A trade supplier equips small workshops that make soft PVC patches, labels and key rings. Operators there fill the colours into flat metal moulds by hand with bottles, one colour after another. The supplier wants a floor-standing multi-colour PVC dispensing machine that fills the moulds by itself from taught paths. An oven elsewhere cures them.

One operator stands in front, changes moulds, purges colours and wipes the tips. Workshop staff do the servicing with hand tools, so wearing parts should come from ordinary catalogues. Paste drips, and the machine must put up with that and wipe clean. It is used indoors for two shifts a day and is sometimes rolled to another bay. It is a middle-priced product: sound, without luxury.

| Need | Target or limit |
|---|---|
| Volume | 200 machines a year |
| Colours | 12, each reaching every cavity of both moulds |
| Moulds | two at a time, 140 × 200 × 10 mm; table load 15 kg in all |
| Tips | throw-away, ISO 594 Luer, reaching 23 mm below their seat |
| Free height above moulds for loading | 75 mm or more |
| Table height | 700 to 900 mm |
| Traverse | 400 mm/s or more; repeats within 0.05 mm |
| Paste | 3 Pa s; 0.8 l of each colour aboard |
| Flow before the tip | 150 mm³/s at 0.3 MPa |
| Dots | 500 a minute |
| Mould support | warmed from 20 to 60 °C within 30 min |
| Changing one colour's dispensing unit | 10 min, neighbours undisturbed |
| Supply | 220 V single phase, 1.6 kW; air at 0.4 to 0.6 MPa |
| Bay, with all working movement and covers shut | 1,500 wide × 1,250 deep × 1,800 mm high |
| Doorway to pass | 1,200 mm wide |
| Mass | 400 kg at most |
| Safety | emergency stop within the operator's reach |

# The design

**Twelve tips over two small moulds**

The hard part is the number of colours. Twelve tips have to take turns over the same cavities, and each tip works only 2 mm above the mould. If all twelve sat at one height, eleven idle tips would skim the wet paste and strike the clamps. So each dispensing valve gets its own short lift. The working one drops 15 mm and the others stay up.

An electric lift for each valve would mean twelve more motors. A 10 mm bore air cylinder does the job: 39 N at 0.5 MPa, less 17 N of return springs, leaves 22 N down. At 0.4 MPa it is still 14 N.

I put the valves in one row at 46 mm pitch, 506 mm from first to last. The head runs along a fixed bridge (X) and up and down (Z), and the table runs front to back (Y). The alternative is a moving gantry over a fixed table. That needs both its feet driven in step and drags twelve paste hoses along a further axis, so it loses.

The X stroke is 650 mm, so all twelve tips share a strip of only 650 − 506 = 144 mm. Full reach over both moulds, which span 298 mm with the fence between them, would take 804 mm. The body would grow from 1,030 to about 1,184 mm and leave 16 mm in the doorway. The present 650 mm falls short, so the stroke must grow to 804 mm and the body with it. With 905 mm between its bearings and a 13 mm core, the longer screw may turn at about 2,400 rpm, 80% of its critical speed. That only just gives 400 mm/s, so it needs a 16 mm lead, which takes 1,500 rpm. For now, colours 1 to 10 reach the whole left mould and 3 to 12 the whole right one, so eight reach both. For a twelve-colour job the middle fence and left clamp move two grid holes to the right and one mould is run. All but 4 mm of its rim is then in reach.

**Where the paste lives**

Pots on the head would give short lines, but twelve pots with about a litre each add some 25 kg to a head for which I allow 20 kg. They stand behind the bridge in two staggered rows. Each has its own regulator and gauge in a header above the bridge.

The price is a line of up to about 3.2 m. With a 4 mm bore it passes π·Δp·r⁴/(8µL) = π × 0.3×10⁶ × (0.002)⁴ / (8 × 3 × 3.2) = 196 mm³/s. The valve's own passages bring that to about 170. A 6 × 4 hose is therefore the least I can use.

The valve is a needle that air pushes down off its seat and a spring pulls back, which sucks the drop back. The 10.5 mm piston gives 34.6 N at 0.4 MPa, against 20.7 N of spring and about 6 N of seal drag. Shut, the spring gives 18 N. The seat is hardly wider than the stem, so paste at 0.7 MPa pushes it open with only about 4.5 N, and some 7.5 N stays on the seat. The solenoids ride in a box on the head, because otherwise 24 air tubes would have to pass the drag chains, and their length would slow the dots.

**Three axes from one kit**

All three axes use a 400 W servo with 1.27 N m and 3,000 rpm, a 16 mm ball screw and four guide blocks. They share the motor mount, tail support and nut bracket. At 4 m/s² I need:

- X: 40 kg × 4 = 160 N, or 0.28 N m through a 10 mm lead, plus about 0.1 N m to spin up the screw. Rated thrust is 720 N.
- Y: 45 kg with moulds, 180 N, 0.32 N m. Rated thrust is 720 N.
- Z: 20 kg × (9.81 + 4) = 276 N, 0.24 N m through a 5 mm lead. Rated thrust is 1,440 N, and the motor has a brake.

A 10 mm lead gives 500 mm/s at 3,000 rpm, while a 5 mm lead on X or Y would stop at 250. A belt on a pulley of 60 mm a turn would take 1.5 N m for 160 N, above the motor's continuous rating, and turn it at only 500 rpm, so it would want a reducer.

X and Y run on 20 mm rails, Z on 15. Each screw is held at the motor by an angular-contact pair and floats at the tail. Limit switches trip 1.5 mm past the stroke, and urethane bumpers stand 4 mm past it.

**Keeping the accuracy out of the weldment**

The cabinet is a welded frame of 50 × 2.5 square tube with 1.5 mm sheet. I don't want to machine the whole frame. The Y axis sits on a 12 mm steel bed with milled seats. The bed rests on six pads through laminated shims, which are peeled until the rails lie flat.

The bridge is a 150 × 100 × 4 tube on two uprights, with a 12 mm plate milled after welding. Carriage and head bend the tube by F·L³/48EI = 400 × 830³/(48 × 210,000 × 6.2×10⁶) = 0.004 mm. They also hang some 200 mm ahead of the uprights, and the twist that this gives in bed and frame is still to be measured. The sheet columns carry the header and cables, but no axis. Two tongues of the X saddle, 18 mm thick, reach the carriage through 26 mm slots above and below a flat cover.

**Holding and warming the moulds**

The table is 680 × 350 × 16 aluminium with a blind M6 grid at 30 mm, so paste can't run through it to the heating mat below. An 8 mm fence stays under a 10 mm mould. A 16 mm cylinder pushes each mould's corner at 45 degrees into two fences with 86 N, or 66 N at 0.4 MPa. That leaves 47 N along Y against 7.5 kg × 4 = 30 N.

The 400 W mat gives 366 W at 220 V. The table needs 10.3 kg × 900 × 40 / 366 = 1,010 s, or 17 minutes without losses. A phenolic board separates it from the two risers that carry it through the deck slots. A trough behind the table catches what all twelve valves purge. For this the table and its clamp tubes run about 160 mm out past the cabinet's front. A console panel that began 90 mm before the cabinet would have its upper keys under them, so it begins at 170 mm.

**Making 200 a year**

That volume doesn't pay for press tools or castings. Sheet is laser cut and bent, and the saddles, mounts and clamps are milled from aluminium. At 2,400 a year the valve bodies, noses and caps are turned from stainless bar, and the needles are hardened and ground. Motors, guides, screws, cylinders, valve islands, pots and regulators are bought.

**Wires, hoses and the order of building**

Cables for the carriage and head rise inside the left column, and the paste hoses cross the bridge roof. They share one wide drag chain to the carriage, then two small chains to the head. A fourth chain serves the table. Every hose ends in a union at the head box. A short free length below it gives slack for the lift.

The frame is welded and coated first, then come the electrics, the bed with its Y axis, the deck and the table. The bridge is pinned and shimmed, X and Z are built on it, and the valves go on after bench assembly. Header, pots and control plate close it. Through an open arch at the back a hand could reach the table, so a folded sheet closes it up to the pot rack. Once its four screws are out and it is off, a strip in the deck, held by four more, draws out to the rear and opens the Y axis for grease. A valve comes free once its paste hose, its air tube and two pinch screws are undone.

The emergency stop on the console first makes the drives brake, 0.13 s from full speed. After 0.2 s it cuts drives, heater and valves and vents the pots.

**Check against the brief**

- Twelve colours on every cavity: missed, as above.
- Two moulds, 15 kg: met; Y needs 180 N of 720 and the clamps hold at 0.4 MPa.
- Luer tips: reach met. The working tip reaches down to 4 mm above the table. The cone's end is drawn at 4.00 mm and must be turned down to the 3.925 to 3.990 of ISO 594-1.
- Free height: met, 89 mm under the tips.
- Table height: met, 796 mm.
- Traverse: met, 500 mm/s with the present screw. The longer one reaches 400 at 1,500 of its 2,400 rpm, and its 16 mm lead still gives 720 × 10/16 = 450 N against 160. Repeatability: to be tested.
- Paste aboard: met, 73 mm bore × 227 mm = 0.95 l.
- Flow: about 170 mm³/s worked out; to be tested. Dots: to be tested.
- Warm-up: 17 minutes without losses; to be tested.
- Valve change: to be tested.
- Power: three motors and the mat add up to 1,600 W at full rating. Controls and losses come on top, but the axes don't all pull fully at once; to be measured. Above 1,600 W, the mat must be held off while the axes speed up.
- Air: lifts, needles and clamps have force to spare at 0.4 MPa by the sums above; seal drag and hose stiffness are to be tested.
- Bay: met as drawn. The valve bar sweeps 1,246 mm to the bumpers, depth is 1,173 and height 1,588. The longer stroke makes the sweep 1,400 and leaves 50 mm a side for guards. A bar of 642 mm would leave only 23, so it is no longer than the head box, 588 mm. Width and depth are to be checked with the guards drawn.
- Doorway: met as drawn, 1,030 mm. With the wider body the machine rolls through sideways, guards on, and takes its depth of 1,173 mm; the 27 mm left are to be checked on the new outline.
- Mass: I budget 300 kg, and a first sum of the pieces is nearer 340. Either is under 400; to be weighed, with the wider body and the guards added.
- Emergency stop: met, on the console, 420 mm right of the middle.
- Two shifts a day: not shown. Sixteen hours at 500 dots a minute make 480,000 needle strokes; the life of seals, seats and springs must be worked out and tested.
- Catalogue wearing parts: met for guides, screws, cylinders and O-rings, missed for needles, valve bodies with their seats, guide bushes and springs. The springs must become catalogue sizes; whether the supplier will stock the rest as spares is still to be asked.
- Price: not costed.

Weak spots remain. The bar overhangs the cabinet by 123 mm at each end of X and nothing guards it, so guarding must be settled before sale: closed guards round the sweep at both sides, and a front door that leaves the console outside and whose safety switch keeps all axes still while it is open. Teaching through the open door then needs a slow speed and an enabling switch. With the table forward, 450 N on the front cross tube can lower it by about 0.16 mm, which shifts tip height; the tube needs a deeper section, or Z a correction along Y. The deck strip sags about 1.6 mm of the 5 mm above the Y saddle, so nobody may lean on it. Wiping presses it too, so its long edges must be folded up to stiffen it. A working tip can't cross the clamps, which stand higher than the moulds. Drops can still fall through the deck slots. Rubber lips must close these round the risers and the chain; their wear is to be tested.

The model below doesn't yet have the longer X stroke with its 16 mm lead and wider body, the side guards, the front door with its safety switch, the enabling switch for teaching, the rubber lips, the smaller Luer cone, the catalogue springs, the strip's folded edges or the deeper front tube (or Z correction), and all must be in it before release.

design.py (build123d, millimetres) builds the pieces and their assembly, and ends with product, the parts list, where each made piece names the folder of its shop programs. Its other words: bodies: what moves as one, the first standing still; joins: how the copies of a body hold; joints: a tree, each at 0 in the pose drawn; stops: copies that meet at the end of a range; loops: pins that close a linkage; couples: gears, screws, belts and cables; springs: their two ends; cables: drawn only; order: each copy with the way it comes from, and how far; show: about six seconds of the product at work; carries: the load of its use; yearly: how many are made in a year; spec: the ratings, loads, sizes and flows of such a product; drives: what moves each axis; tools: tool points with their payload; unit: two parts of one bought reducer or screw. Part 1 of 6:

FILE: design.py
"""Twelve-colour PVC dispensing robot: table on Y, carriage on X, head on Z, twelve lifting valves."""
import math
from dataclasses import dataclass
from functools import cache

from build123d import *


UP, DOWN, FRONT, REAR, LEFT, RIGHT = (0, 0, 1), (0, 0, -1), (0, -1, 0), (0, 1, 0), (-1, 0, 0), (1, 0, 0)
SIDES = (-1, 1)
COLOURS = 12
SKIN, PANEL = 1.5, 2  # bent at one thickness; covers and light units screw into about three turns of M3 or M4 in them
PITCH = {3: 0.5, 4: 0.7, 5: 0.8, 6: 1, 8: 1.25, 10: 1.5, 16: 2}
CLEAR = {3: 3.4, 4: 4.5, 5: 5.5, 6: 6.6, 8: 9, 10: 11}
SINK = {3: 6.2, 4: 8.2, 5: 9.8, 6: 11}
DOWEL, DOWEL_L, LEAD_IN, CLINCH_HOLE = 8, 24, 0.5, {4: 5.4, 5: 6.4}
SHIM = 1  # laminated, and peeled to suit
LEAD_HOLE, DUCT_HOLE, PENDANT_HOLE = 12.5, 50, 24  # each takes a cable bush
HOSE_D, UNION_THREAD = 6, 10  # paste hose 6 x 4, and its bulkhead union M10 x 1

# Cabinet
HALF, CAB_FRONT, CAB_BOTTOM, CAB_CORNER, DECK_TOP = 500, -420, 132, 22, 740
CAB_BACK = 390
DECK_UNDER = DECK_TOP - PANEL
FLOOR_HALF, SIDE_FLANGE = 465, 30
VENT_Y, VENT_Z, FAN_HOLES = 255, 400, 105
DOORWAY_HALF, DOORWAY_Z = 415, (195, 575)
DOOR_W, DOOR_H, DOOR_DEPTH, DOOR_Z, DOOR_GAP = 424, 410, 14, 385, 2
HINGE_X, HINGE_Y, HINGE_Z, LOCK_X, LOCK_Z = 433, CAB_BACK + 7, (255, 515), 45, 552
INLET_X, INLET_Z, INLET_HOLES, EARTH_STUD_X, AIR_UNIT_AT, AIR_UNIT_HOLES = -240, 690, 42, -195, (-370, 675), 70
INLET_CUT, MAIN_SWITCH_AT, MAIN_SWITCH_HOLES, MAIN_SWITCH_OUT = (33, 25), (-180, 520), 36, 30  # the switch stands in the right side

# Welded frame
TUBE, TUBE_WALL, FRAME_X = 50, 2.5, 455
LOW_Z, HIGH_Z = CAB_BOTTOM + SKIN + TUBE / 2, 610
FRONT_TUBE_Y, DRAWER_TUBE_Y, MID_Y, REAR_TUBE_Y = CAB_FRONT + SKIN + TUBE / 2, -83.5, 144, CAB_BACK - SKIN - TUBE / 2
CAB_MID, CAB_INSIDE = (CAB_FRONT + CAB_BACK) / 2, CAB_BACK - CAB_FRONT - 2 * SKIN
LEG_LENGTH, LEG_Z, PLATE_POST_X = HIGH_Z - LOW_Z - TUBE, (HIGH_Z + LOW_Z) / 2, 375
PAD_T, PAD_SIZE = 10, (60, 36)
BED_PADS = [(-50, FRONT_TUBE_Y), (50, FRONT_TUBE_Y), (-330, MID_Y), (-150, MID_Y), (150, MID_Y), (330, MID_Y)]

# Feet and castors
FOOT_X, FOOT_Y, FOOT_D, FOOT_STEM, FOOT_NUT_Z = 418, (-350, 320), 116, 16, 50
FOOT_PLATE_X, FOOT_PLATE_Y = (234, 464), (-50, 90)  # its y from the foot, inward
FOOT_PLATE_Z = CAB_BOTTOM + SKIN - PAD_T
CASTOR_X, CASTOR_IN, CASTOR_HOLES, CASTOR_D, CASTOR_TRAIL, CASTOR_SWING = 294, 45, (70, 46), 76, 28, 32

# Console
CONSOLE_FRONT, CONSOLE_REAR, CONSOLE_SLOPE = -710, -590, 18  # clear of the table and its tubes at purging
CONSOLE_CHAMFER, CONSOLE_R = 52, 45
CHIN_FRONT_Z, CHIN_SLOPE = 620, 12
PANEL_RUN = (CONSOLE_REAR - CONSOLE_FRONT) / math.cos(math.radians(CONSOLE_SLOPE))
KEY_D, KEY_PITCH, BUTTON_D, DISPLAY_CUT = 12, 34.2, 22, 45
PROGRAM_KEYS = [(-455 + KEY_PITCH * k, y) for y in (-27, -83) for k in range(6)]
PURGE_KEYS = [(-212 + KEY_PITCH * k, -61) for k in range(COLOURS)]
BUTTON_X, BUTTON_Y = (256, 340, 420), (-40, -96)
DISPLAY_AT, STOP_AT = (BUTTON_X[0], BUTTON_Y[0]), (BUTTON_X[2], BUTTON_Y[1])
BUTTONS = [(BUTTON_X[0], BUTTON_Y[1]), (BUTTON_X[2], BUTTON_Y[0]), (BUTTON_X[1], BUTTON_Y[0]), (BUTTON_X[1], BUTTON_Y[1])]
PANEL_SCREWS = [(s * x, y) for x, y in ((486, -12), (165, -12), (165, -115), (460, -101)) for s in SIDES]

# Drawer
DRAWER_W, DRAWER_H, DRAWER_Z, DRAWER_GAP, GRIP = 612, 122, 283, 2, (293, 31)
DRAWER_FRONT_DEPTH, TRAY_W, TRAY_DEPTH, DRAWER_TRAVEL, PENDANT_HOLE_Z = 20, 580, 330, 280, 30
SLIDE_T, SLIDE_Y, SLIDE_HOLES, CHEEK_SCREW_X = 12.7, (FRONT_TUBE_Y + DRAWER_TUBE_Y) / 2, 220, 322

# Deck
SLOT_X, SLOT_W, SLOT_Y = 115, 24, (-435, 156)
CHAIN_SLOT_X, CHAIN_SLOT_W, CHAIN_SLOT_Y = -292, 45, (-142, 95)
STRIP_BACK, STRIP_GAP = 245, 0.5  # the strip between the slots is a cover of its own, over the Y axis
STRIP_POSTS = [(s * 75, y) for y in (-417, 165) for s in SIDES]
DECK_POSTS = STRIP_POSTS + [(s * 165, 200) for s in SIDES]
DECK_STUDS, RIB_SCREW_Y, RIB_FLANGE = [(s * 300, -470) for s in SIDES], (-410, -250), 18
HATCH_LAP = 14
DECK_SCREWS = [(s * 484, y) for s in SIDES for y in (292, 372)]
LAMP_AT, LAMP_STUD = (451, -388), 16
LAMP_PATH = [(0, 0), (1, 67), (8, 144), (28, 255), (41, 366), (36, 443), (6, 490), (-47, 513), (-108, 497)]  # x and z from its foot
WIPER_AT, WIPER_SIZE, WIPER_HOLES = (325, -110), (50, 130, 20), 80

# Bed and bridge
BED_TOP, BED_T, BED_HALF, BED_FRONT, BED_CROSS = 658, 12, 130, -445, (460, 45, 243)
UPRIGHT_X, UPRIGHT, BRIDGE_WALL, BRIDGE_FOOT, FOOT_BOLTS = 415, (80, 100), 4, (86, 190), (50, 150)
BEAM_Z, BEAM_FACE, BEAM_PLATE, BEAM_TUBE = 1076, 82, (980, 202), (960, 150, 100)
STANDOFF, SHIM_D = 80, 30
FIXTURE_HOLES = [(x, z) for x in (-330, 0, 330) for z in (-90, 90)]  # hold the welded bridge while its seats are milled
REAR_STANDOFFS = [(x, z) for x in (-450, 0, 450) for z in (-35, 35)]

# Bridge covers
COLUMN_IN, COLUMN_DEPTH, ARCH_TOP, BRIDGE_TOP = 368, 276, 961, 1190
WALL_IN, WALL_TOP, WALL_R = 470, 1482, 20
X_WINDOW, X_COVER, COVER_NICK = (860, 202), (942, 150), (2, 4)
COVER_SCREW_X, FRONT_SCREW_Z, COVER_SCREW_Z = 450, 94, 59  # z from the beam's middle
ARCH_SCREW_X, ARCH_SCREW_Z = 378, (768, 948)
ARCH_COVER, ARCH_COVER_Z, ARCH_COVER_SCREW_Z = (385, 20), (742, 904), (768, 880)  # half its width, and the depth of its lips
POST_X, POST_Y, POST_SCREW_X, POST_SCREW_Z = 410, (105, 200), 459, 93
CROSS_BAR, CROSS_BAR_AT = 20, (120, 917)
DUCT_X, DUCT_Y, DUCT_H, DUCT_SCREW_X = (-469, -35), (18, 92), 37, (-360, -70)
DUCT_HOLE_AT = (-392, 236)
RACK_W, RACK_Z = 980, (906, 985)
RACK_FRONT, RACK_DEPTH, POT_D, POT_PITCH, POT_H = 288, 174, 76, 80, 235  # the pots stand in two staggered rows
RACK_LEG, RACK_SCREW_X, RACK_SCREW_Y, RACK_FOOT_Y = (100, 30), 404, (13, 87), (30, 70)  # y from the front of the rack
POT_TUBE_Z, SIDE_HATCH = 1170, (86, 72)  # the hatch lies behind the X motor

# Header
HEADER_FRONT, HEADER_BACK, HEADER_Z, HEADER_R = -180, 205, (1421, 1588), 12
HEADER_GAP = 1.5  # at each side, shimmed at the screws
HEADER_HALF = WALL_IN - HEADER_GAP
DIAL_PITCH, GAUGE_Z, GAUGE_D, REGULATOR_Z, REGULATOR_D = 74, 1557, 40, 1483, 30
DIAL_X = [DIAL_PITCH * (k - (COLOURS - 1) / 2) for k in range(COLOURS)]
HEADER_SCREWS, LID_SCREW_X, LID_SCREW_Z = [(30, 1452), (175, 1452)], (-400, 0, 400), 1437
DISTRIBUTOR_Y, DISTRIBUTOR_HOLES, DISTRIBUTOR_PITCH = 20, 330, 24

# Ball screw stages: u runs toward the motor from the face of its mount, z up from the base plate
AXIS_H, SCREW_D, SEAT_DEPTH, CHANNEL_H, CHANNEL_HALF = 31, 16, 2, 63, 34
MOUNT, MOUNT_FLOOR, BEARING_WALL, MOTOR_WALL = (84, 64, 62), 10, 22, 10
MOUNT_HOLES = [(u, y) for u in (32, 63) for y in (-24, 24)]
MOTOR_PILOT, MOTOR_PCD, MOTOR_SHAFT, MOTOR_PLUGS = 50, 70, 14, (66, 91, 116)  # 60 frame servo flange
FIXED_BEARING, TAIL_BEARING = (12, 28, 8), (10, 26, 8)  # 7001 and 6000
CAP_D, CAP_T, CAP_SPIGOT, CAP_PCD, SPACER, BUMPER = 46, 5.5, 2, 37, 8, 10
CAP_GAP = 0.5  # under the flange, so that the spigot always presses the outer rings
SHOULDER_U, SHOULDER_D = 4, 19
CAP_U = SHOULDER_U + 2 * FIXED_BEARING[2] + CAP_SPIGOT - CAP_GAP
CAP_FACE = CAP_U + CAP_GAP + CAP_T
NUT_D, NUT_FLANGE, NUT_PCD = 28, 10, 38  # DIN 69051 nut for a 16 screw
NUT_BRACKET, BRACKET_HOLES, SENSOR_H, SENSOR_GAP = (40, 52), (24, 36), 7.5, 2.5
TAIL, TAIL_HOLES = (20, 60, 46), 44
SEAT_RUNOUT, SEAT_PLAY, SEAT_R = 7, 1, 6.5
COUPLING_U, SENSOR_Y, SENSOR_L, SENSOR_SPOT, SENSOR_LEAD = 37, 20, 28, 9, 26
# The controller brakes ahead of its own limits; until it is homed it runs at 50 mm/s, and then stops 0.5 after a switch
TRIP, OVERRUN, HOME_GAP = 1.5, 4, 10  # a limit switch trips so far past the stroke, the bumper stands so far past it, and home so far inside
SADDLE_L, SADDLE_TOP, TONGUE_W, TONGUE_Y, TONGUE_SCREW_X = 160, 75, 18, 88, 42
SADDLE_TAIL = 16  # the X saddle reaches so much further to the left, over its nut bracket
RAIL_PITCH = 60
GUIDES = {20: dict(rail_h=17.5, height=30, width=44, length=77.5, holes=(36, 32), screw=5, grip=9, gap=4.6),
          15: dict(rail_h=15, height=28, width=34, length=61.4, holes=(26, 26), screw=4, grip=9.7, gap=4.3),
          9: dict(rail_h=6.5, height=10, width=20, length=40, holes=(16, 15), screw=3, grip=3, gap=2)}

# Carriage and head; x is counted from the carriage's middle
CARRIAGE_X, CARRIAGE_FACE, CARRIAGE_T = -48, -21, 15
CARRIAGE_HALF, CARRIAGE_Z = (91, 156), (963, 1160, 1300)
SLIDE_FACE, SLIDE_HALF, SLIDE_Z, SPARE_HOLE = -95, 90, (963, 1087, 1222), (-80, 1026)
HOOD_FRONT, HOOD_Z, HOOD_LIP, HOOD_BACK, HOOD_SCREW_Z = -87.5, (1231, 1401), 1363, 98, (1245, 1285)
HOOD_PLAY, ROOF_TAIL = 0.5, 130  # the tail of the roof passes between the columns
BRACKET_T, BRACKET_HALF, BRACKET_BOTTOM, BRACKET_FRONT = 4, 88, 1100, -182
BRACKET_SCREWS = [(x, z) for x in (-55, 55) for z in (1115, 1168)]
BOX_HALF, BOX_Y, BOX_Z, BOX_LIP, BOX_SEAM = 294, (-193, -112.5), (1186, 1307), 1229, 1212
BOX_SCREWS = [(s * x, y) for x, y in ((72, -170), (45, -128)) for s in SIDES]
BOX_COVER_SCREW_X, BOX_COVER_SCREW_Z, BOX_COVER_SCREW_Y = (-271, -90, 90, 271), 1220, -123
FITTING_Z, FITTING_GAP, HOSE_HOLE_Y, BOX_WINDOW_Z = 1202, 19, -128, 1250
FITTING_COLLAR, FITTING_HOLE = (12.5, 2.5), 14  # the collar reaches through the sheet and seals on the island
ISLAND_SCREW_X, ISLAND_SCREW_Y = (-250, -112, 112, 250), -143
BAR_L, BAR_T, BAR_Z, BAR_GROOVE, BAR_SCREW_X, BAR_SCREW_Z = 588, 20, (992, 1017), (1010, 1013), (-58, 0, 58), 1002
BAR_PIN_X = 82
VALVE_PITCH, VALVE_SHIFT, HOLDER_SHIFT = 46, 2, 4
STATIONS = [VALVE_PITCH * (k - (COLOURS - 1) / 2) for k in range(COLOURS)]
HOLDER_BACK = SLIDE_FACE - BAR_T
HOLDER_W, HOLDER_T, HOLDER_Z, SHELF_T, LUG_T, LUG_SCREW_Y = 24, 14, (962, 1036), 8, 7, 10
LIFT_STROKE, LIFT_RAIL, LIFT_RAIL_Z, LIFT_RAIL_HOLES, LIFT_BLOCK_Z = 15, 60, 992, (-20, 0, 20), 1000
SLIDER_BACK = HOLDER_BACK - HOLDER_T - GUIDES[9]["height"]
SLIDER_Z, SLIDER_WEB, SLIDER_SEAT, SLIDER_FRONT, SLIT = (958.5, 982.5, 996.5, 1016), 6, 18, -178, 1.6
CLAMP_SCREW_X, CLAMP_SCREW_Z = 8.5, (966, 975)
CYLINDER_Y, CYLINDER_L, NOSE_L, ROD_OUT, ROD_THREAD = SLIDER_BACK - 12.5, 61, 8, 28, 12
# ISO 6432 style pen cylinders, each with the floating joint for its rod, and the force of its own spring at the end of the stroke
LIFT_AIR = dict(bore=10, outside=12, nose=8, rod=4, joint=(12, 17), socket=5.5, stud=7, nut=(7, 2), spring=7)
CLAMP_AIR = dict(bore=16, outside=18.3, nose=10, rod=5, joint=(14, 20), socket=6, stud=8, nut=(8, 2.5), spring=14)
# A second spring, behind the cylinder, raises the valve: 6 N when up and 10 N when down, against 2.2 N of weight
LIFT_SPRING_Y, LIFT_SPRING_D, LIFT_SPRING_WIRE, LIFT_SPRING_COILS, LIFT_SPRING_FREE, LIFT_SPRING_PUSH = SLIDER_BACK - SLIDER_WEB / 2, 5.8, 0.6, 28, 61, 10
LIFT_BOLT, LIFT_BOLT_THREAD = (4, 60), 6
LIFT_SPRING_L = SLIDER_Z[-1] + LIFT_BOLT[1] - HOLDER_Z[1]

# Suck-back valve
VALVE_Y, VALVE_Z, VALVE_D, NEEDLE_STROKE = -166, 918, 15, 1.5
VALVE_TURN = 25  # its inlet looks into the gap beside the holder
LUER = (4, 4.45, 7.5)  # ISO 594 cone of 6 per cent
NOZZLE_FLOOR, SEAT_Z, NOZZLE_TOP, PORT_Z, CHAMBER_TOP, BORE_FLOOR, VENT_HOLE_Z, BODY_TOP, CAP_TOP = 12, 17.5, 26, 31.5, 36, 40, 47, 71, 76.5
VALVE_THREAD, THREAD_L, RELIEF, RING_SEAT = 12, 8.5, (10.6, 2.15), (13.2, 3.2)  # M12 x 1
RING_MOUTH, COLLAR = (13.8, 0.9), (13.1, 1)  # the mouth leads the ring in at 18 degrees; the collar keeps it past the mouth
OUTLET_D, CHAMBER_D, STEM_D, POPPET_D, BORE_D, STEM_RING_SEAT, PORT_FLAT = 2, 4.6, 4, 7.5, 10.5, (5.7, 1.4), 6.5
SEAT, DRIVER_SLOT, WAIST_D, WAIST_TOP, STEM_LEAD, PORT_THREAD = 0.15, 1, 3, 35, (3.5, 0.7), 7.2
# The spring gives 18 N shut and 20.7 N open, and the seals drag with 6 N. The seat is hardly wider than the stem, so paste at 7 bar
# pushes with only 4.5 N and 7.5 N are left on the seat; air at 4 bar opens with 34.6 N
BUSH_T, SPRING_D, SPRING_WIRE, SPRING_COILS, SPRING_L, SPRING_FREE = 3, 9.5, 0.9, 5, 10, 20
PISTON_FOOT = BORE_FLOOR + BUSH_T + NEEDLE_STROKE
PISTON_HEAD = BORE_FLOOR + BUSH_T + SPRING_L
PISTON_T, PISTON_GROOVE, PISTON_BOSS, STEM_THREAD = 7, (7.82, 2.15), 6, 6.5

# Table
TABLE, TABLE_Y, TABLE_TOP, BOARD_T, HEATER = (680, 350, 16), -40, 796, 6, (540, 290, 1.5)
TABLE_UNDER = TABLE_TOP - TABLE[2] - BOARD_T
GRID, GRID_COUNT, GRID_DEPTH, TABLE_GROOVE_X = 30, (22, 11), (11.5, 13), 90
TABLE_EARTH = (-300, -135)
TABLE_SCREWS = [(x, y) for x in (-SLOT_X, SLOT_X) for y in (-45, 105)]  # from the table's middle
RISER_L, RISER_HOLES, RISER_PINS, PIN_IN_RISER = 200, 90, 144, 10
HEATER_POCKET, LAND_W, LAND_FRONT = 2, 26, -65  # over the risers the board bears on the table, and the mat is slotted
TROUGH, TROUGH_RIM, TROUGH_SCREW_X = (540, 36, 26), 12, 180  # behind the table
REAR_FENCE, REAR_FENCE_Y, REAR_FENCE_SCREWS = (680, 25, 8), 150, (-285, -105, 105, 285)
MID_FENCE, MID_FENCE_X, MID_FENCE_SCREWS = (18, 290, 8), 15, (-90, 90)
# The clamps push at 45 degrees with 86 N; the controller ramps the axes at 4 m/s2, which asks 30 N for a mould of 7.5 kg
CLAMP_SCREW_AT, CLAMP_TURN = [(-195, -150), (225, -150)], (45, 135)
CLAMP_BLOCK, CLAMP_BORE_Y, CLAMP_AXIS_Z, CLAMP_SLOT, CLAMP_RECESS = (68, 38, 22), 17.5, 11, (28, 6.6), (12.5, 2)
PUSHER, NOTCH, NOTCH_RELIEF, PUSHER_SWIVEL = (30, 30, 18), 12, 7, 5

# Electrics, placed as seen through the rear doors
PLATE_FACE, PLATE_SIZE, PLATE_Z = MID_Y + TUBE / 2 + PANEL, (790, 370), 385
PLATE_SCREWS = [(s * PLATE_POST_X, z) for s in SIDES for z in (225, 545)]
DRIVE_X, DRIVE_Z, DRIVE = (-200, -260, -320), 475, (45, 150, 140)
CONTROLLER_AT, CONTROLLER = (-40, 470), (190, 110, 45)
FILTER_AT, FILTER, CLAMP_VALVE_AT, CLAMP_VALVE, TAB = (-120, 270), (50, 85, 45), (335, 460), (22, 70, 35), 6
DUMP_VALVE_AT, DUMP_VALVE = (298, 460), (26, 70, 40)
BOARD_AT, BOARD, BOARD_HOLES, BOARD_POST = (190, 470), (160, 80, 1.6), (150, 70), 10
BOARD_PLUGS = {"supply": (-66, 0), "inputs": (8, 27), "left": (-24, -27), "right": (29, -27), "others": (62, -27)}
DIN_AT, DIN_L, DIN_HOLES, EARTH_AT = (140, 270), 400, 380, (330, 345)  # EN 60715 rail, 35 x 7.5
DIN_UNITS = {"Breaker": (300, (36, 82, 70)), "Contactor": (256, (45, 78, 85)), "Branch fuses": (212, (36, 70, 68)), "Heater relay": (172, (22.5, 90, 95)),
             "Safety relay": (138, (22.5, 98, 110)), "Power supply": (82, (63, 120, 110)), "Terminal row": (5, (62, 60, 72))}


def pm(half, middle=0):
    return middle - half, middle + half


def grid(xs, ys, zs):
    return [(x, y, z) for x in xs for y in ys for z in zs]


def corners(size, z=0, middle=(0, 0)):
    return grid(pm(size[0] / 2, middle[0]), pm(size[1] / 2, middle[1]), [z])


def square_on(pcd, middle=(0, 0)):
    """Four places at 45 degrees on a bolt circle."""
    return [p[:2] for p in corners((pcd / math.sqrt(2),) * 2, 0, middle)]


def at(point, way=UP, along=None):
    return Plane(point, x_dir=along, z_dir=way).location


def spots(points, way=UP, on=Location()):
    return [on * at(p, way) for p in points]


def where(place, point=(0, 0, 0)):
    return tuple((place * Pos(point)).position)


def heading(place, way=UP):
    return tuple(round(v, 6) for v in Vector(where(place, way)) - place.position)


@dataclass(frozen=True, eq=False)
class Stage:
    """One ball screw axis, as it stands."""
    name: str
    frame: Location
    stroke: tuple
    lead: float
    nut_length: float
    guide: int
    rail_y: float
    rail_u: float
    rail_length: float
    block_u: tuple
    base: str
    moves: str

    @property
    def travel(self):  # from bumper to bumper
        return self.stroke[0] - OVERRUN, self.stroke[1] + OVERRUN

    @property
    def nut_u(self):  # outer face of the nut's flange
        return -BUMPER - self.travel[1] - self.nut_length

    @property
    def bracket_u(self):
        return self.nut_u + NUT_FLANGE + NUT_BRACKET[0] / 2

    @property
    def tail_u(self):  # inner face of the tail support
        return self.nut_u + self.travel[0] - BUMPER

    @property
    def saddle_u(self):
        return sum(self.block_u) / 2

    @property
    def block_top(self):
        return GUIDES[self.guide]["height"] - SEAT_DEPTH

    @property
    def rail_holes(self):
        count = int((self.rail_length - 30) // RAIL_PITCH) + 1
        return [RAIL_PITCH * (k - (count - 1) / 2) for k in range(count)]

    @property
    def sensors(self):  # limit, home, limit: u, side, and the way of the sensing end; each sees an edge of the nut bracket
        low, high = (edge + end for edge, end in zip(pm(NUT_BRACKET[0] / 2 + TRIP - SENSOR_SPOT, self.bracket_u), self.stroke))
        return [(high, 1, 1), (high - HOME_GAP, -1, 1), (low, 1, -1)]

    @property
    def seats(self):  # of both rails, the motor mount and the tail support: u and y; each stands against one flank
        rails = [(pm(self.rail_length / 2 + SEAT_RUNOUT, self.rail_u), pm((self.guide + SEAT_PLAY) / 2, side * (self.rail_y + SEAT_PLAY / 2))) for side in SIDES]
        return rails + [(pm(size[0] / 2 + SEAT_RUNOUT, u), pm((size[1] + SEAT_PLAY) / 2, SEAT_PLAY / 2)) for size, u in ((MOUNT, MOUNT[0] / 2), (TAIL, self.tail_u - TAIL[0] / 2))]

    def lead_holes(self, z):
        return [(u - way * SENSOR_LEAD, side * SENSOR_Y, z) for u, side, way in self.sensors]

    def block_holes(self, z):
        return [p for y in pm(self.rail_y) for u in self.block_u for p in corners(GUIDES[self.guide]["holes"], z, (u, y))]

    def bracket_holes(self, z):
        return corners(BRACKET_HOLES, z, (self.bracket_u, 0))


X_STAGE = Stage("X", at((299, BEAM_FACE, BEAM_Z), FRONT, RIGHT), (-277, 373), 10, 57, 20, 57, -299, 820, pm(41, CARRIAGE_X - 299), "frame", "carriage")
Y_STAGE = Stage("Y", at((0, 44, BED_TOP), UP, REAR), (-325, 45), 10, 57, 20, 95, -184, 550, pm(41, -44), "frame", "table")
Z_STAGE = Stage("Z", at((CARRIAGE_X, CARRIAGE_FACE, 1160), FRONT, UP), (-80, 0), 5, 50, 15, 62, -45, 230, (-42, 31), "carriage", "head")
STAGES = (X_STAGE, Y_STAGE, Z_STAGE)


def solve(too_long, length):
    for _ in range(9):
        length -= too_long(length)
    return length


@dataclass(frozen=True, eq=False)
class Chain:
    """A drag chain: x runs from its fixed pin to the bend, z across to the moving run."""
    name: str
    frame: Location
    stage: Stage
    size: tuple  # pitch, width, height
    radius: float
    count: int
    end: float  # x of the moving pin
    sense: int

    @cache
    def pins(self, moved=0):
        pitch, r = self.size[0], self.radius

        def lay(bend):
            def track(s):
                turn = min(max((s - bend) / r, 0), math.pi)
                return min(s, bend) + r * math.sin(turn) - max(s - bend - math.pi * r, 0), r - r * math.cos(turn)
            runs = [0]
            for _ in range(self.count):
                runs.append(solve(lambda s: math.dist(track(s), track(runs[-1])) - pitch, runs[-1] + pitch))
            return [track(s) for s in runs]
        return lay(solve(lambda bend: (lay(bend)[-1][0] - self.end - self.sense * moved) / 2, self.count * pitch / 3))

    def slopes(self, moved=0):
        pins = self.pins(moved)
        return [math.degrees(math.atan2(abs(b[1] - a[1]), b[0] - a[0])) for a, b in zip(pins, pins[1:])]

    def turns(self, moved=0):
        return [b - a for a, b in zip([0] + self.slopes(moved), self.slopes(moved))]

    @property
    def links(self):
        return [self.frame * Pos(x, 0, z) * Rot(0, -slope, 0) for (x, z), slope in zip(self.pins(), self.slopes())]

    @property
    def moving_end(self):
        return self.frame * Pos(self.end, 0, 2 * self.radius) * Rot(0, 180, 0)


CHAIN_GAP, CHAIN_FOOT, CHAIN_Z_X = 1.5, 3, 125
X_LINK, Y_LINK, Z_LINK = (45, 70, 35), (30, 34, 16), (25, 50, 20)
X_CHAIN = Chain("X chain", at((16, sum(DUCT_Y) / 2, BRIDGE_TOP + CHAIN_GAP + X_LINK[2] / 2), UP, RIGHT), X_STAGE, X_LINK,
                (HOOD_Z[1] - BRIDGE_TOP - X_LINK[2]) / 2 - CHAIN_GAP, 14, -43, 1)
Y_CHAIN = Chain("Y chain", at((CHAIN_SLOT_X, -185, BED_TOP + CHAIN_GAP + Y_LINK[2] / 2), UP, REAR), Y_STAGE, Y_LINK,
                (TABLE_UNDER - BED_TOP - Y_LINK[2]) / 2 - CHAIN_GAP, 13, 130, 1)
Z_CHAINS = [Chain(name, at((CARRIAGE_X + x, CARRIAGE_FACE - CHAIN_GAP - Z_LINK[2] / 2, 1165), FRONT, DOWN), Z_STAGE, Z_LINK,
                  (CARRIAGE_FACE - BOX_Y[1] - Z_LINK[2]) / 2 - CHAIN_GAP, 9, -31, -1) for name, x in (("left Z chain", -CHAIN_Z_X), ("right Z chain", CHAIN_Z_X))]
CHAINS = (X_CHAIN, Y_CHAIN, *Z_CHAINS)


def chain_holes(size, way, z=0):
    """The two screws of a chain's end bracket; way is -1 at the fixed end and 1 at the moving one."""
    _, width, height = size
    return [(way * (height / 2 + 15), y, z - height / 2 - CHAIN_GAP) for y in pm(width / 4)]


def end_holes(chain, way, piece=Location()):
    """The same, in the coordinates of the piece that carries the bracket."""
    return [where(piece.inverse() * (chain.moving_end if way > 0 else chain.frame), p) for p in chain_holes(chain.size, way)]


# Where the large pieces stand
CONSOLE = at((0, CONSOLE_REAR, DECK_TOP), (0, -math.sin(math.radians(CONSOLE_SLOPE)), math.cos(math.radians(CONSOLE_SLOPE))), RIGHT)
CHIN = Pos(0, CONSOLE_FRONT, CHIN_FRONT_Z) * Rot(-CHIN_SLOPE, 0, 0)
BED = Pos(0, 0, BED_TOP)
BEAM = at((0, BEAM_FACE, BEAM_Z), FRONT, RIGHT)
BEAM_BOX = at((0, MID_Y, BEAM_Z), FRONT, RIGHT)
CARRIAGE = at((CARRIAGE_X, CARRIAGE_FACE, 0), FRONT, RIGHT)
HEAD = Pos(CARRIAGE_X, 0, 0)
TABLE_AT = Pos(0, TABLE_Y, TABLE_TOP)
INSULATION_AT = Pos(0, TABLE_Y, TABLE_UNDER)
BRIDGE_ROOF = Pos(0, 0, BRIDGE_TOP)
HOOD_ROOF = Pos(CARRIAGE_X, 0, HOOD_Z[1])
HEAD_BOX = Pos(CARRIAGE_X, 0, BOX_Z[0])
RIGHT_COLUMN = Pos(HALF, COLUMN_DEPTH / 2, DECK_TOP)
SIDE_HATCH_AT = at((HALF, BEAM_FACE - AXIS_H, BEAM_Z), RIGHT, UP)
RACK = Pos(0, RACK_FRONT, RACK_Z[0])
RACK_FEET = grid(pm(RACK_SCREW_X), [RACK_FRONT + y for y in RACK_FOOT_Y], [0])
# Clinched earth studs, on the inner face of each sheet
DECK_EARTH, TOP_EARTH, BACK_EARTH, ROOF_EARTH, DOOR_EARTH = (-230, 330), (-330, 236), (-330, 1010), (-100, 60), (370, 300)


# Features; each works on the part that is being built
def block(xs, ys, zs, mode=Mode.ADD):
    with Locations((min(xs), min(ys), min(zs))):
        Box(*(abs(b - a) for a, b in (xs, ys, zs)), align=(Align.MIN,) * 3, mode=mode)


def boss(points, way, d, length, mode=Mode.ADD):
    with Locations(*spots(points, way)):
        Cylinder(d / 2, length, align=(Align.CENTER, Align.CENTER, Align.MIN), mode=mode)


def holes(points, face, d, depth, lead_in=0):
    """Holes into the face that looks the given way."""
    with Locations(*spots(points, face)):
        Cylinder(d / 2, depth, align=(Align.CENTER, Align.CENTER, Align.MAX), mode=Mode.SUBTRACT)
        if lead_in:
            Cone(d / 2, d / 2 + lead_in, lead_in, align=(Align.CENTER, Align.CENTER, Align.MAX), mode=Mode.SUBTRACT)


def tapped(points, face, d, depth):
    """Blind threads, with the core drilled three pitches deeper."""
    holes(points, face, d, depth)
    holes(points, face, round(d - PITCH[d] + 0.01, 1), depth + 3 * PITCH[d])


def sunk(points, face, d, depth, head, wide=None):
    holes(points, face, CLEAR[d], depth)
    holes(points, face, wide or SINK[d], head)


def pin_holes(points, face, depth, blind=True):
    """Reamed for a dowel; a blind one is drilled a little deeper."""
    holes(points, face, DOWEL, depth, LEAD_IN)
    if blind:
        holes(points, face, DOWEL - 0.2, depth + 3)


def jig_pin_holes(points, face, depth):
    """Reamed for a dowel down to the point that the drill leaves."""
    holes(points, face, DOWEL, depth, LEAD_IN)
    with Locations(*[place * Pos(0, 0, -depth) for place in spots(points, face)]):
        Cone(0, DOWEL / 2 - 0.1, 0.3 * (DOWEL - 0.2), align=(Align.CENTER, Align.CENTER, Align.MAX), mode=Mode.SUBTRACT)


def prism(face, start, end, plane=Plane.XY, mode=Mode.ADD):
    extrude(plane.offset(start) * face, end - start, dir=plane.z_dir, mode=mode)


def outline(points):
    """A face from its corners (x, y) or (x, y, radius)."""
    face = Face(Wire.make_polygon([p[:2] for p in points]))
    for x, y, r in (p for p in points if len(p) > 2):
        face = face.fillet_2d(r, [face.vertices().sort_by_distance((x, y, 0))[0]])
    return face


def mirrored(points):
    """The corners of a right half, and then those of the left one."""
    return points + [(-p[0], *p[1:]) for p in reversed(points)]


def rounded(xs, ys, r):
    return outline([(xs[0], ys[0], r), (xs[1], ys[0], r), (xs[1], ys[1], r), (xs[0], ys[1], r)])


def window(xs, ys, r, start, end, plane=Plane.XY):
    prism(rounded(xs, ys, r), start, end, plane, Mode.SUBTRACT)


def folded(points, t, radii=None):
    """The section of a bent sheet, whose thickness lies left of the line; radii are the inner ones."""
    line = [Vector(*p) for p in points]
    lefts = [Vector(a.Y - b.Y, b.X - a.X).normalized() * t for a, b in zip(line, line[1:])]
    near, far = [points[0]], [tuple(line[0] + lefts[0])[:2]]
    for corner, a, b, r in zip(line[1:], lefts, lefts[1:], radii or [t] * len(line)):
        other, to_left = corner + (a + b) / (1 + a.dot(b) / t ** 2), a.cross(b).Z > 0
        near.append((corner.X, corner.Y, r + t * to_left))
        far.append((other.X, other.Y, r + t * (not to_left)))
    return outline(near + [points[-1], tuple(line[-1] + lefts[-1])[:2]] + far[::-1])


def pan(length, width, height, t):
    """A sheet with four flanges up, relieved at the corners."""
    for plane, across, along in ((Plane.XZ, length / 2, width / 2), (Plane.YZ, width / 2, length / 2)):
        prism(folded([(-across, height), (-across, 0), (across, 0), (across, height)], t), *pm(along - 2 * t - 0.5), plane)


def turned(profile):
    """A body of revolution about z, from its corners (diameter, z)."""
    revolve(Plane.XZ * outline([(d / 2, z) for d, z in profile]), Axis.Z)


def hexagon(flats, start, end, mode=Mode.ADD):
    r = flats / math.sqrt(3)
    prism(outline([(r * math.cos(k * math.pi / 3), r * math.sin(k * math.pi / 3)) for k in range(6)]), start, end, mode=mode)


def box_tube(width, height, wall, length):
    """Rectangular tube along z, about its middle."""
    prism(rounded(pm(width / 2), pm(height / 2), 2 * wall), *pm(length / 2))
    window(pm(width / 2 - wall), pm(height / 2 - wall), wall, *pm(length / 2))


def hatch_screws(size, z=0):
    return corners((size[0] + HATCH_LAP, size[1] - 2 * HATCH_LAP), z)


def hatch_opening(size, place, t):
    window(pm(size[0] / 2), pm(size[1] / 2), 6, -t, 0, Plane(place))
    with Locations(place):
        holes(hatch_screws(size), UP, 3, t)


def driver_slot(z, way):
    block(pm(BORE_D), pm(DRIVER_SLOT / 2), (z, z - way * DRIVER_SLOT), Mode.SUBTRACT)


def stage_seats(stage, plate, thickness):
    """The seats of a stage, cut to one level in one set-up, and its threads, in its base plate."""
    size, place = stage.guide, plate.inverse() * stage.frame
    for us, ys in stage.seats:
        window(us, ys, SEAT_R, -SEAT_DEPTH, 0, Plane(place))
    with Locations(place):
        holes(grid([stage.rail_u + u for u in stage.rail_holes], pm(stage.rail_y), [0]), UP, GUIDES[size]["screw"], thickness)
        holes([(u, y, 0) for u, y in MOUNT_HOLES] + grid([stage.tail_u - TAIL[0] / 2], pm(TAIL_HOLES / 2), [0]), UP, 5, thickness)
        holes([(u, side * SENSOR_Y, 0) for u, side, _ in stage.sensors], UP, 3, thickness)
        if stage is not Z_STAGE:
            holes(stage.lead_holes(0), UP, LEAD_HOLE, thickness)


# Frame: 50 square tube, MIG welded in a jig
def frame_tube(length, threads=()):
    with BuildPart() as tube:
        box_tube(TUBE, TUBE, TUBE_WALL, length)
        holes([(0, TUBE / 2, 0)], REAR, 6.6, TUBE_WALL)  # vent
        if threads:
            holes(grid([0], [TUBE / 2], threads), REAR, 5, TUBE_WALL)
    return tube.part


def make_side_tube():
    return frame_tube(CAB_INSIDE)


def make_cross_tube():
    return frame_tube(2 * FRAME_X - TUBE)


def make_drawer_tube():
    return frame_tube(2 * FRAME_X - TUBE, pm(CHEEK_SCREW_X))


def make_leg():
    return frame_tube(LEG_LENGTH)


def make_plate_post():
    return frame_tube(LEG_LENGTH, [z - LEG_Z for _, z in PLATE_SCREWS[:2]])


def make_bed_pad():
    with BuildPart() as pad:
        prism(rounded(pm(PAD_SIZE[0] / 2), pm(PAD_SIZE[1] / 2), 4), 0, PAD_T)
        holes([(0, 0, PAD_T)], UP, 8, PAD_T)
    return pad.part


def make_foot_plate():
    """About the foot's axis, for the right front corner; it is turned over for the left."""
    with BuildPart() as plate:
        prism(rounded([x - FOOT_X for x in FOOT_PLATE_X], FOOT_PLATE_Y, 5), *pm(PAD_T / 2))
        holes([(0, 0, PAD_T / 2)], UP, FOOT_STEM, PAD_T)
        holes(corners(CASTOR_HOLES, PAD_T / 2, (CASTOR_X - FOOT_X, CASTOR_IN)), UP, 8, PAD_T)
    return plate.part


# Cabinet and console: stitch welded to the frame, ground flush and powder coated with it
def make_cabinet_floor():
    front, back = FOOT_Y[0] + FOOT_PLATE_Y[1] + 0.5, FOOT_Y[1] - FOOT_PLATE_Y[1] - 0.5
    notch = FOOT_PLATE_X[0] - 0.5
    with BuildPart() as floor:
        prism(outline(mirrored([(notch, CAB_FRONT + SKIN), (notch, front, 2), (FLOOR_HALF, front), (FLOOR_HALF, back), (notch, back, 2), (notch, CAB_BACK - SKIN)])), 0, SKIN)
    return floor.part


def make_cabinet_front():
    chin = CHIN_FRONT_Z - (CAB_FRONT - CONSOLE_FRONT) * math.tan(math.radians(CHIN_SLOPE))
    with BuildPart() as front:
        prism(outline(mirrored([(HALF, CAB_BOTTOM, CAB_CORNER), (HALF, DECK_UNDER), (WALL_IN, DECK_UNDER), (WALL_IN, round(chin) + 45, 10)])), 0, SKIN)
        window(pm(DRAWER_W / 2 + DRAWER_GAP), pm(DRAWER_H / 2 + DRAWER_GAP, DRAWER_Z), 1, 0, SKIN)
    return front.part


def make_cabinet_back():
    with BuildPart() as back:
        prism(outline(mirrored([(HALF, CAB_BOTTOM, CAB_CORNER), (HALF, DECK_UNDER)])), 0, SKIN)
        window(pm(DOORWAY_HALF), DOORWAY_Z, 8, 0, SKIN)
        window(pm(INLET_CUT[0] / 2, INLET_X), pm(INLET_CUT[1] / 2, INLET_Z), 2, 0, SKIN)  # IEC 60320 C20 inlet
        holes(grid(pm(INLET_HOLES / 2, INLET_X), [INLET_Z], [SKIN]), UP, 3, SKIN)
        holes([(EARTH_STUD_X, INLET_Z, SKIN)], UP, 4, SKIN)
        window(pm(22, AIR_UNIT_AT[0]), pm(10, AIR_UNIT_AT[1]), 6, 0, SKIN)
        holes(grid(pm(AIR_UNIT_HOLES / 2, AIR_UNIT_AT[0]), [AIR_UNIT_AT[1]], [SKIN]), UP, CLEAR[4], SKIN)
    return back.part


def cabinet_side(side):
    with BuildPart() as wall:
        prism(folded([(FLOOR_HALF - HALF, CAB_BOTTOM), (0, CAB_BOTTOM), (0, DECK_UNDER), (-SIDE_FLANGE, DECK_UNDER)], SKIN, [CAB_CORNER - SKIN, SKIN]),
              -CAB_BACK + SKIN, -CAB_FRONT - SKIN, Plane.XZ)
        for row in range(-4, 5):  # vents
            window(pm(42, VENT_Y), pm(3, VENT_Z + 11 * row), 2.5, -SKIN, 0, Plane.YZ)
        holes([(x - HALF, y, DECK_UNDER) for x, y in DECK_SCREWS if x > 0], UP, 3, SKIN)
        if side > 0:
            holes(grid([0], pm(FAN_HOLES / 2, VENT_Y), pm(FAN_HOLES / 2, VENT_Z)), RIGHT, CLEAR[4], SKIN)
            holes(grid([0], *(pm(MAIN_SWITCH_HOLES / 2, v) for v in MAIN_SWITCH_AT)), RIGHT, CLEAR[4], SKIN)
            holes([(0, *MAIN_SWITCH_AT)], RIGHT, 12, SKIN)
        else:
            mirror(about=Plane.YZ, mode=Mode.REPLACE)
    return wall.part


def make_right_side():
    return cabinet_side(1)


def make_left_side():
    return cabinet_side(-1)


def console_plan(slope, inset=0):
    """The console's right half, on a plane that slopes so much: y is counted from its front edge."""
    cut = CONSOLE_CHAMFER + inset * math.tan(math.pi / 8)
    return [(HALF - cut, inset, CONSOLE_R - inset), (HALF - inset, cut / math.cos(math.radians(slope)), CONSOLE_R - inset)]


def make_console_wall():
    """Rolled round both front corners; its edges follow the sloping top and chin."""
    depth, rise, fall = CAB_FRONT - CONSOLE_FRONT, math.radians(CONSOLE_SLOPE), math.radians(CHIN_SLOPE)
    top = DECK_TOP - (CONSOLE_REAR - CONSOLE_FRONT) * math.tan(rise) - (SKIN + PANEL) / math.cos(rise)
    bottom, level = CHIN_FRONT_Z + SKIN / math.cos(fall), DECK_UNDER - PANEL
    with BuildPart() as shape:
        prism(outline(mirrored(console_plan(0) + [(HALF, depth)])), 0, DECK_TOP)
        prism(outline([(-5, bottom + 5 * math.tan(fall)), (depth, bottom - depth * math.tan(fall)), (depth, level),
                       ((level - top) / math.tan(rise), level), (-5, top - 5 * math.tan(rise))]), *pm(HALF + 5), Plane.YZ, Mode.INTERSECT)
    outside = [f for f in shape.faces() if abs(f.normal_at().Z) < 0.01 and f.normal_at().Y < 0.5]
    with BuildPart() as wall:
        add(Solid.thicken(Shell(outside), -SKIN))
    return wall.part


def make_console_chin():
    fall = math.radians(CHIN_SLOPE)
    run = (CAB_FRONT - CONSOLE_FRONT - SKIN * math.sin(fall)) / math.cos(fall)
    with BuildPart() as chin:
        prism(outline(mirrored(console_plan(CHIN_SLOPE) + [(HALF, run)])), 0, SKIN)
    return chin.part


def make_console_top():
    """Lies under the control plate, and its flange under the deck"""
    rise = math.radians(CONSOLE_SLOPE)
    knee = (SKIN * math.cos(rise) - PANEL) / math.sin(rise)
    flange = CAB_FRONT - CONSOLE_REAR - knee * math.cos(rise) - SKIN * math.sin(rise)
    plan = [(x, y - PANEL_RUN - SKIN * math.tan(rise), r) for x, y, r in console_plan(CONSOLE_SLOPE)]
    with BuildPart() as top:
        prism(folded([(knee + flange * math.cos(rise), -SKIN - flange * math.sin(rise)), (knee, -SKIN), (-PANEL_RUN - 5, -SKIN)], PANEL), *pm(HALF), Plane.YZ)
        prism(outline(mirrored(plan + [(HALF, 200)])), -70, 5, mode=Mode.INTERSECT)
        window(pm(150), (120, 210), 8, 5 - 30, 30, Plane(Pos(0, knee, -SKIN) * Rot(-CONSOLE_SLOPE, 0, 0)))
        for row in (PROGRAM_KEYS[:6], PROGRAM_KEYS[6:], PURGE_KEYS):
            window((row[0][0] - 10, row[-1][0] + 10), pm(10, row[0][1]), 9, -10, 0)
        window(pm(26, DISPLAY_AT[0]), pm(26, DISPLAY_AT[1]), 2, -10, 0)
        holes([(*p, 0) for p in BUTTONS + [STOP_AT]], UP, 34, 10)
        holes([(*p, 0) for p in PANEL_SCREWS], UP, 4, 10)
        with Locations(CONSOLE.inverse()):
            holes([(*p, DECK_UNDER) for p in DECK_STUDS], UP, CLEAR[5], PANEL)
    return top.part


def make_control_plate():
    plan = [(x, y - PANEL_RUN, r) for x, y, r in console_plan(CONSOLE_SLOPE, 2.5)]
    with BuildPart() as plate:
        prism(outline(mirrored(plan + [(HALF - 2.5, -1.5, 3)])), -SKIN, 0)
        holes([(*p, 0) for p in PROGRAM_KEYS + PURGE_KEYS], UP, KEY_D + 0.2, SKIN)
        holes([(*p, 0) for p in BUTTONS + [STOP_AT]], UP, BUTTON_D + 0.3, SKIN)  # IEC 60947 panel hole
        window(pm(DISPLAY_CUT / 2, DISPLAY_AT[0]), pm(DISPLAY_CUT / 2, DISPLAY_AT[1]), 0.5, -SKIN, 0)  # 1/16 DIN cut-out
        holes([(*p, 0) for p in PANEL_SCREWS], UP, CLEAR[4], SKIN)
    return plate.part


def make_deck():
    with BuildPart() as deck:
        prism(rounded(pm(HALF), (CONSOLE_REAR, CAB_BACK), 2), -PANEL, 0)
        window(pm(SLOT_X + SLOT_W / 2), (SLOT_Y[0], STRIP_BACK), 2, -PANEL, 0)
        for side in SIDES:
            window(pm(47.5, side * (UPRIGHT_X + 3)), pm(121, MID_Y), 3, -PANEL, 0)  # uprights and cables
        window(pm(CHAIN_SLOT_W / 2, CHAIN_SLOT_X), CHAIN_SLOT_Y, 2, -PANEL, 0)
        holes([(*p, 0) for p in DECK_POSTS if p not in STRIP_POSTS], UP, CLEAR[4], PANEL)
        holes([(*p, 0) for p in DECK_SCREWS], UP, CLEAR[3], PANEL)
        holes([(*LAMP_AT, 0)], UP, LAMP_STUD + 0.3, PANEL)
        holes(grid([WIPER_AT[0]], pm(WIPER_HOLES / 2, WIPER_AT[1]), [0]) + RACK_FEET, UP, 4, PANEL)
        holes([(*p, 0) for p in DECK_STUDS + [DECK_EARTH]], UP, 4, PANEL)  # for clinch studs
    return deck.part


def make_deck_strip():
    """Comes off to the rear and opens the whole Y axis: rails, blocks, screw, grease nipples, switches and motor."""
    narrow, wide = SLOT_X - SLOT_W / 2, SLOT_X + SLOT_W / 2 - STRIP_GAP
    with BuildPart() as strip:
        prism(outline(mirrored([(narrow, SLOT_Y[0] + STRIP_GAP, 1), (narrow, SLOT_Y[1], 2), (wide, SLOT_Y[1], 1), (wide, STRIP_BACK - STRIP_GAP, 2)])), -PANEL, 0)
        holes([(*p, 0) for p in STRIP_POSTS], UP, CLEAR[4], PANEL)
    return strip.part


def deck_rib(side):
    """The black wall in a slot: it stands on the bed and carries the edge of the deck."""
    top, step = DECK_UNDER - BED_TOP, BED_CROSS[1] - 35
    with BuildPart() as rib:
        prism(folded([(RIB_FLANGE, top), (0, top), (0, -BED_T)], SKIN), -SLOT_Y[1], -SLOT_Y[0], Plane.XZ)
        prism(outline([(step, -BED_T), (step, 0, 2), (SLOT_Y[1], 0), (SLOT_Y[1], -BED_T)]), 0, SKIN, Plane.YZ, Mode.SUBTRACT)
        holes(grid([SKIN], RIB_SCREW_Y, [-BED_T / 2]), RIGHT, CLEAR[4], SKIN)
        if side < 0:
            mirror(about=Plane.YZ, mode=Mode.REPLACE)
    return rib.part


def make_left_rib():
    return deck_rib(-1)


def make_right_rib():
    return deck_rib(1)


def make_side_hatch():
    with BuildPart() as cover:
        prism(rounded(pm(SIDE_HATCH[0] / 2 + HATCH_LAP), pm(SIDE_HATCH[1] / 2 + HATCH_LAP / 2), 5), 0, SKIN)
        holes(hatch_screws(SIDE_HATCH, SKIN), UP, CLEAR[3], SKIN)
    return cover.part


def make_wiper_tray():
    """Holds the sponge with which the noses are wiped by hand."""
    with BuildPart() as tray:
        pan(*WIPER_SIZE, SKIN)
        holes(grid([0], pm(WIPER_HOLES / 2), [SKIN]), UP, CLEAR[4], SKIN)
    return tray.part


def door(side):
    with BuildPart() as leaf:
        pan(DOOR_W, DOOR_H, DOOR_DEPTH, SKIN)
        holes([(side * (DOOR_GAP + DOOR_W / 2 - LOCK_X), LOCK_Z - DOOR_Z, SKIN)], UP, 19.3, SKIN)
        holes([(side * (DOOR_GAP + DOOR_W / 2 - DOOR_EARTH[0]), DOOR_EARTH[1] - DOOR_Z, SKIN)], UP, 4, SKIN)
    return leaf.part


def make_left_door():
    return door(-1)


def make_right_door():
    return door(1)


def make_drawer_front():
    with BuildPart() as front:
        pan(DRAWER_W, DRAWER_H, DRAWER_FRONT_DEPTH, SKIN)
        window(pm(GRIP[0] / 2), (DRAWER_H / 2 - GRIP[1], DRAWER_H), 10, 0, DRAWER_FRONT_DEPTH)
    return front.part


def make_drawer_tray():
    with BuildPart() as tray:
        pan(TRAY_W, TRAY_DEPTH, DRAWER_H, SKIN)
        middle = SLIDE_Y - CAB_FRONT - DRAWER_FRONT_DEPTH - TRAY_DEPTH / 2
        holes(grid([TRAY_W / 2], pm(SLIDE_HOLES / 2, middle), [DRAWER_H / 2]), RIGHT, CLEAR[4], TRAY_W)
        holes([(0, TRAY_DEPTH / 2, PENDANT_HOLE_Z)], REAR, PENDANT_HOLE, SKIN)
    return tray.part

def make_drawer_cheek():
    slide_z = DRAWER_Z - LOW_Z - TUBE / 2
    with BuildPart() as cheek:
        prism(folded([(0, slide_z + 28), (0, 0), (32, 0)], PANEL), *pm(175), Plane.XZ)
        prism(outline(mirrored([(175, 0), (175, 12), (158, 29), (158, slide_z + 28, 5)])), 0, 32, Plane.YZ, Mode.INTERSECT)
        holes(grid([PANEL], pm(SLIDE_HOLES / 2), [slide_z]), RIGHT, CLEAR[4], PANEL)
        holes(grid([CHEEK_SCREW_X - TRAY_W / 2 - SLIDE_T], pm(DRAWER_TUBE_Y - SLIDE_Y), [PANEL]), UP, CLEAR[5], PANEL)
    return cheek.part


def tab_holes(size, middle=(0, 0), z=0):
    return grid([middle[0]], pm(size[1] / 2 + TAB, middle[1]), [z])


def make_electrics_plate():
    threads = [p for x in DRIVE_X for p in tab_holes(DRIVE, (x, DRIVE_Z))] + tab_holes(CONTROLLER, CONTROLLER_AT) + tab_holes(FILTER, FILTER_AT)
    threads += tab_holes(CLAMP_VALVE, CLAMP_VALVE_AT) + tab_holes(DUMP_VALVE, DUMP_VALVE_AT) + grid(pm(DIN_HOLES / 2, DIN_AT[0]), [DIN_AT[1]], [0]) + [(*EARTH_AT, 0)]
    with BuildPart() as plate:
        prism(rounded(pm(PLATE_SIZE[0] / 2), pm(PLATE_SIZE[1] / 2, PLATE_Z), 5), -PANEL, 0)
        holes(threads, UP, 4, PANEL)
        holes(corners(BOARD_HOLES, 0, BOARD_AT), UP, 3, PANEL)
        holes([(*p, 0) for p in PLATE_SCREWS], UP, CLEAR[5], PANEL)
    return plate.part


def make_valve_board():
    """Twenty-six low-side outputs for the solenoids and the brake"""
    with BuildPart() as board:
        prism(rounded(pm(BOARD[0] / 2), pm(BOARD[1] / 2), 2), 0, BOARD[2])
        holes(corners(BOARD_HOLES, BOARD[2]), UP, 3.2, BOARD[2])
    return board.part


# Bed and bridge
def make_bed():
    """Lies on a shim at each of its six welded pads; these are peeled until the rail seats are flat."""
    half, front, back = BED_CROSS
    wing = pm(28, CHAIN_SLOT_X)
    with BuildPart() as bed:
        prism(outline([(-BED_HALF, BED_FRONT, 10), (BED_HALF, BED_FRONT, 10), (BED_HALF, front, 30), (half, front, 6), (half, back, 6), (-half, back, 6), (-half, front, 6),
                       (wing[0], front, 12), (wing[0], -225, 6), (wing[1], -225, 6), (wing[1], front, 12), (-BED_HALF, front, 30)]), -BED_T, 0)
        stage_seats(Y_STAGE, BED, BED_T)
        holes([(*p, 0) for p in BED_PADS], UP, CLEAR[8], BED_T)
        holes([p for x in pm(UPRIGHT_X) for p in corners(FOOT_BOLTS, 0, (x, MID_Y))], UP, 10, BED_T)
        pin_holes(grid(pm(UPRIGHT_X), [MID_Y + FOOT_BOLTS[1] / 2], [0]), UP, BED_T, blind=False)
        for way in (LEFT, RIGHT):
            tapped(grid([way[0] * BED_HALF], RIB_SCREW_Y, [-BED_T / 2]), way, 4, 8)
        holes([(*p, 0) for p in DECK_POSTS] + end_holes(Y_CHAIN, -1, BED), UP, 4, BED_T)
    return bed.part


def make_bridge_foot():
    """Stands on a shim at each bolt; these are peeled until X runs parallel to the table."""
    with BuildPart() as foot:
        prism(rounded(pm(BRIDGE_FOOT[0] / 2), pm(BRIDGE_FOOT[1] / 2), 5), 0, BED_T)
        holes(corners(FOOT_BOLTS, BED_T), UP, CLEAR[10], BED_T)
        pin_holes([(0, FOOT_BOLTS[1] / 2, 0)], DOWN, BED_T, blind=False)
        holes([(0, 0, BED_T)], UP, 20.5, BED_T)  # vents the upright
    return foot.part


UPRIGHT_Z = (BED_TOP + SHIM + BED_T, BEAM_Z - BEAM_TUBE[1] / 2)


def make_upright():
    with BuildPart() as upright:
        box_tube(*UPRIGHT, BRIDGE_WALL, UPRIGHT_Z[1] - UPRIGHT_Z[0])
    return upright.part


def make_beam_tube():
    length, height, depth = BEAM_TUBE
    leads = [where(BEAM_BOX.inverse() * X_STAGE.frame, p) for p in X_STAGE.lead_holes(-BED_T)]
    with BuildPart() as beam:
        prism(rounded(pm(height / 2), pm(depth / 2), 2 * BRIDGE_WALL), *pm(length / 2), Plane.YZ)
        window(pm(height / 2 - BRIDGE_WALL), pm(depth / 2 - BRIDGE_WALL), BRIDGE_WALL, *pm(length / 2), Plane.YZ)
        holes(leads, UP, LEAD_HOLE, depth)
        holes([(x, z, -depth / 2) for x, z in REAR_STANDOFFS], DOWN, 4, BRIDGE_WALL)
    return beam.part


def make_beam_plate():
    with BuildPart() as plate:
        prism(rounded(pm(BEAM_PLATE[0] / 2), pm(BEAM_PLATE[1] / 2), 5), -BED_T, 0)
        stage_seats(X_STAGE, BEAM, BED_T)
        holes(grid(pm(COVER_SCREW_X), pm(FRONT_SCREW_Z), [0]), UP, 4, BED_T)
        holes([(*p, 0) for p in FIXTURE_HOLES], UP, CLEAR[6], BED_T)
    return plate.part


# Pieces that the three stages share
def make_motor_mount():
    """The motor's pilot and the bearings' seat are bored in line from the motor's end."""
    length, width, height = MOUNT
    with BuildPart() as mount:
        block((0, length), pm(width / 2), (-SEAT_DEPTH, height))
        block((BEARING_WALL, length - MOTOR_WALL), pm(width / 2), (MOUNT_FLOOR, height), Mode.SUBTRACT)
        holes([(length, 0, AXIS_H)], RIGHT, MOTOR_PILOT, length - CAP_U, LEAD_IN)  # H7
        holes([(CAP_U, 0, AXIS_H)], RIGHT, FIXED_BEARING[1], CAP_U - SHOULDER_U, LEAD_IN)  # H7
        holes([(CAP_U, 0, AXIS_H)], RIGHT, SHOULDER_D, CAP_U)
        tapped([(CAP_U, y, z) for y, z in square_on(CAP_PCD, (0, AXIS_H))], RIGHT, 4, 12)
        for y, z in square_on(MOTOR_PCD, (0, AXIS_H)):
            (holes if z > AXIS_H else tapped)([(length, y, z)], RIGHT, 5, MOTOR_WALL)
        holes([(u, y, MOUNT_FLOOR) for u, y in MOUNT_HOLES], UP, CLEAR[5], MOUNT_FLOOR + SEAT_DEPTH)
    return mount.part


def make_bearing_cap():
    spigot = FIXED_BEARING[1] - 0.05
    with BuildPart() as cap:
        turned([(SHOULDER_D, 0), (CAP_D - 1, 0), (CAP_D, 0.5), (CAP_D, CAP_T), (spigot, CAP_T), (spigot, CAP_T + CAP_SPIGOT - 0.3), (spigot - 0.6, CAP_T + CAP_SPIGOT), (SHOULDER_D, CAP_T + CAP_SPIGOT)])
        holes([(x, y, 0) for x, y in square_on(CAP_PCD)], DOWN, CLEAR[4], CAP_T)
    return cap.part


def make_bearing_spacer():
    with BuildPart() as spacer:
        turned([(FIXED_BEARING[0] + 0.1, 0), (16.5, 0), (16.5, SPACER), (FIXED_BEARING[0] + 0.1, SPACER)])
    return spacer.part


def make_tail_support():
    length, width, height = TAIL
    with BuildPart() as support:
        block((-length, 0), pm(width / 2), (-SEAT_DEPTH, height))
        holes([(-length, 0, AXIS_H)], LEFT, TAIL_BEARING[1], TAIL_BEARING[2] + 2, LEAD_IN)  # H7: the bearing floats
        holes([(-length, 0, AXIS_H)], LEFT, SCREW_D + 1, length)
        holes(grid([-length / 2], pm(TAIL_HOLES / 2), [height]), UP, CLEAR[5], height + SEAT_DEPTH)
    return support.part


def make_nut_bracket():
    """Of steel, for it is the target of the limit switches too."""
    length, width = NUT_BRACKET
    with BuildPart() as bracket:
        block(pm(length / 2), pm(width / 2), (SENSOR_H + SENSOR_GAP, CHANNEL_H))
        holes([(-length / 2, 0, AXIS_H)], LEFT, NUT_D, length, LEAD_IN)
        tapped([(-length / 2, y, z) for y, z in square_on(NUT_PCD, (0, AXIS_H))], LEFT, 5, 12)
        tapped(corners(BRACKET_HOLES, CHANNEL_H), UP, 5, 11)
    return bracket.part
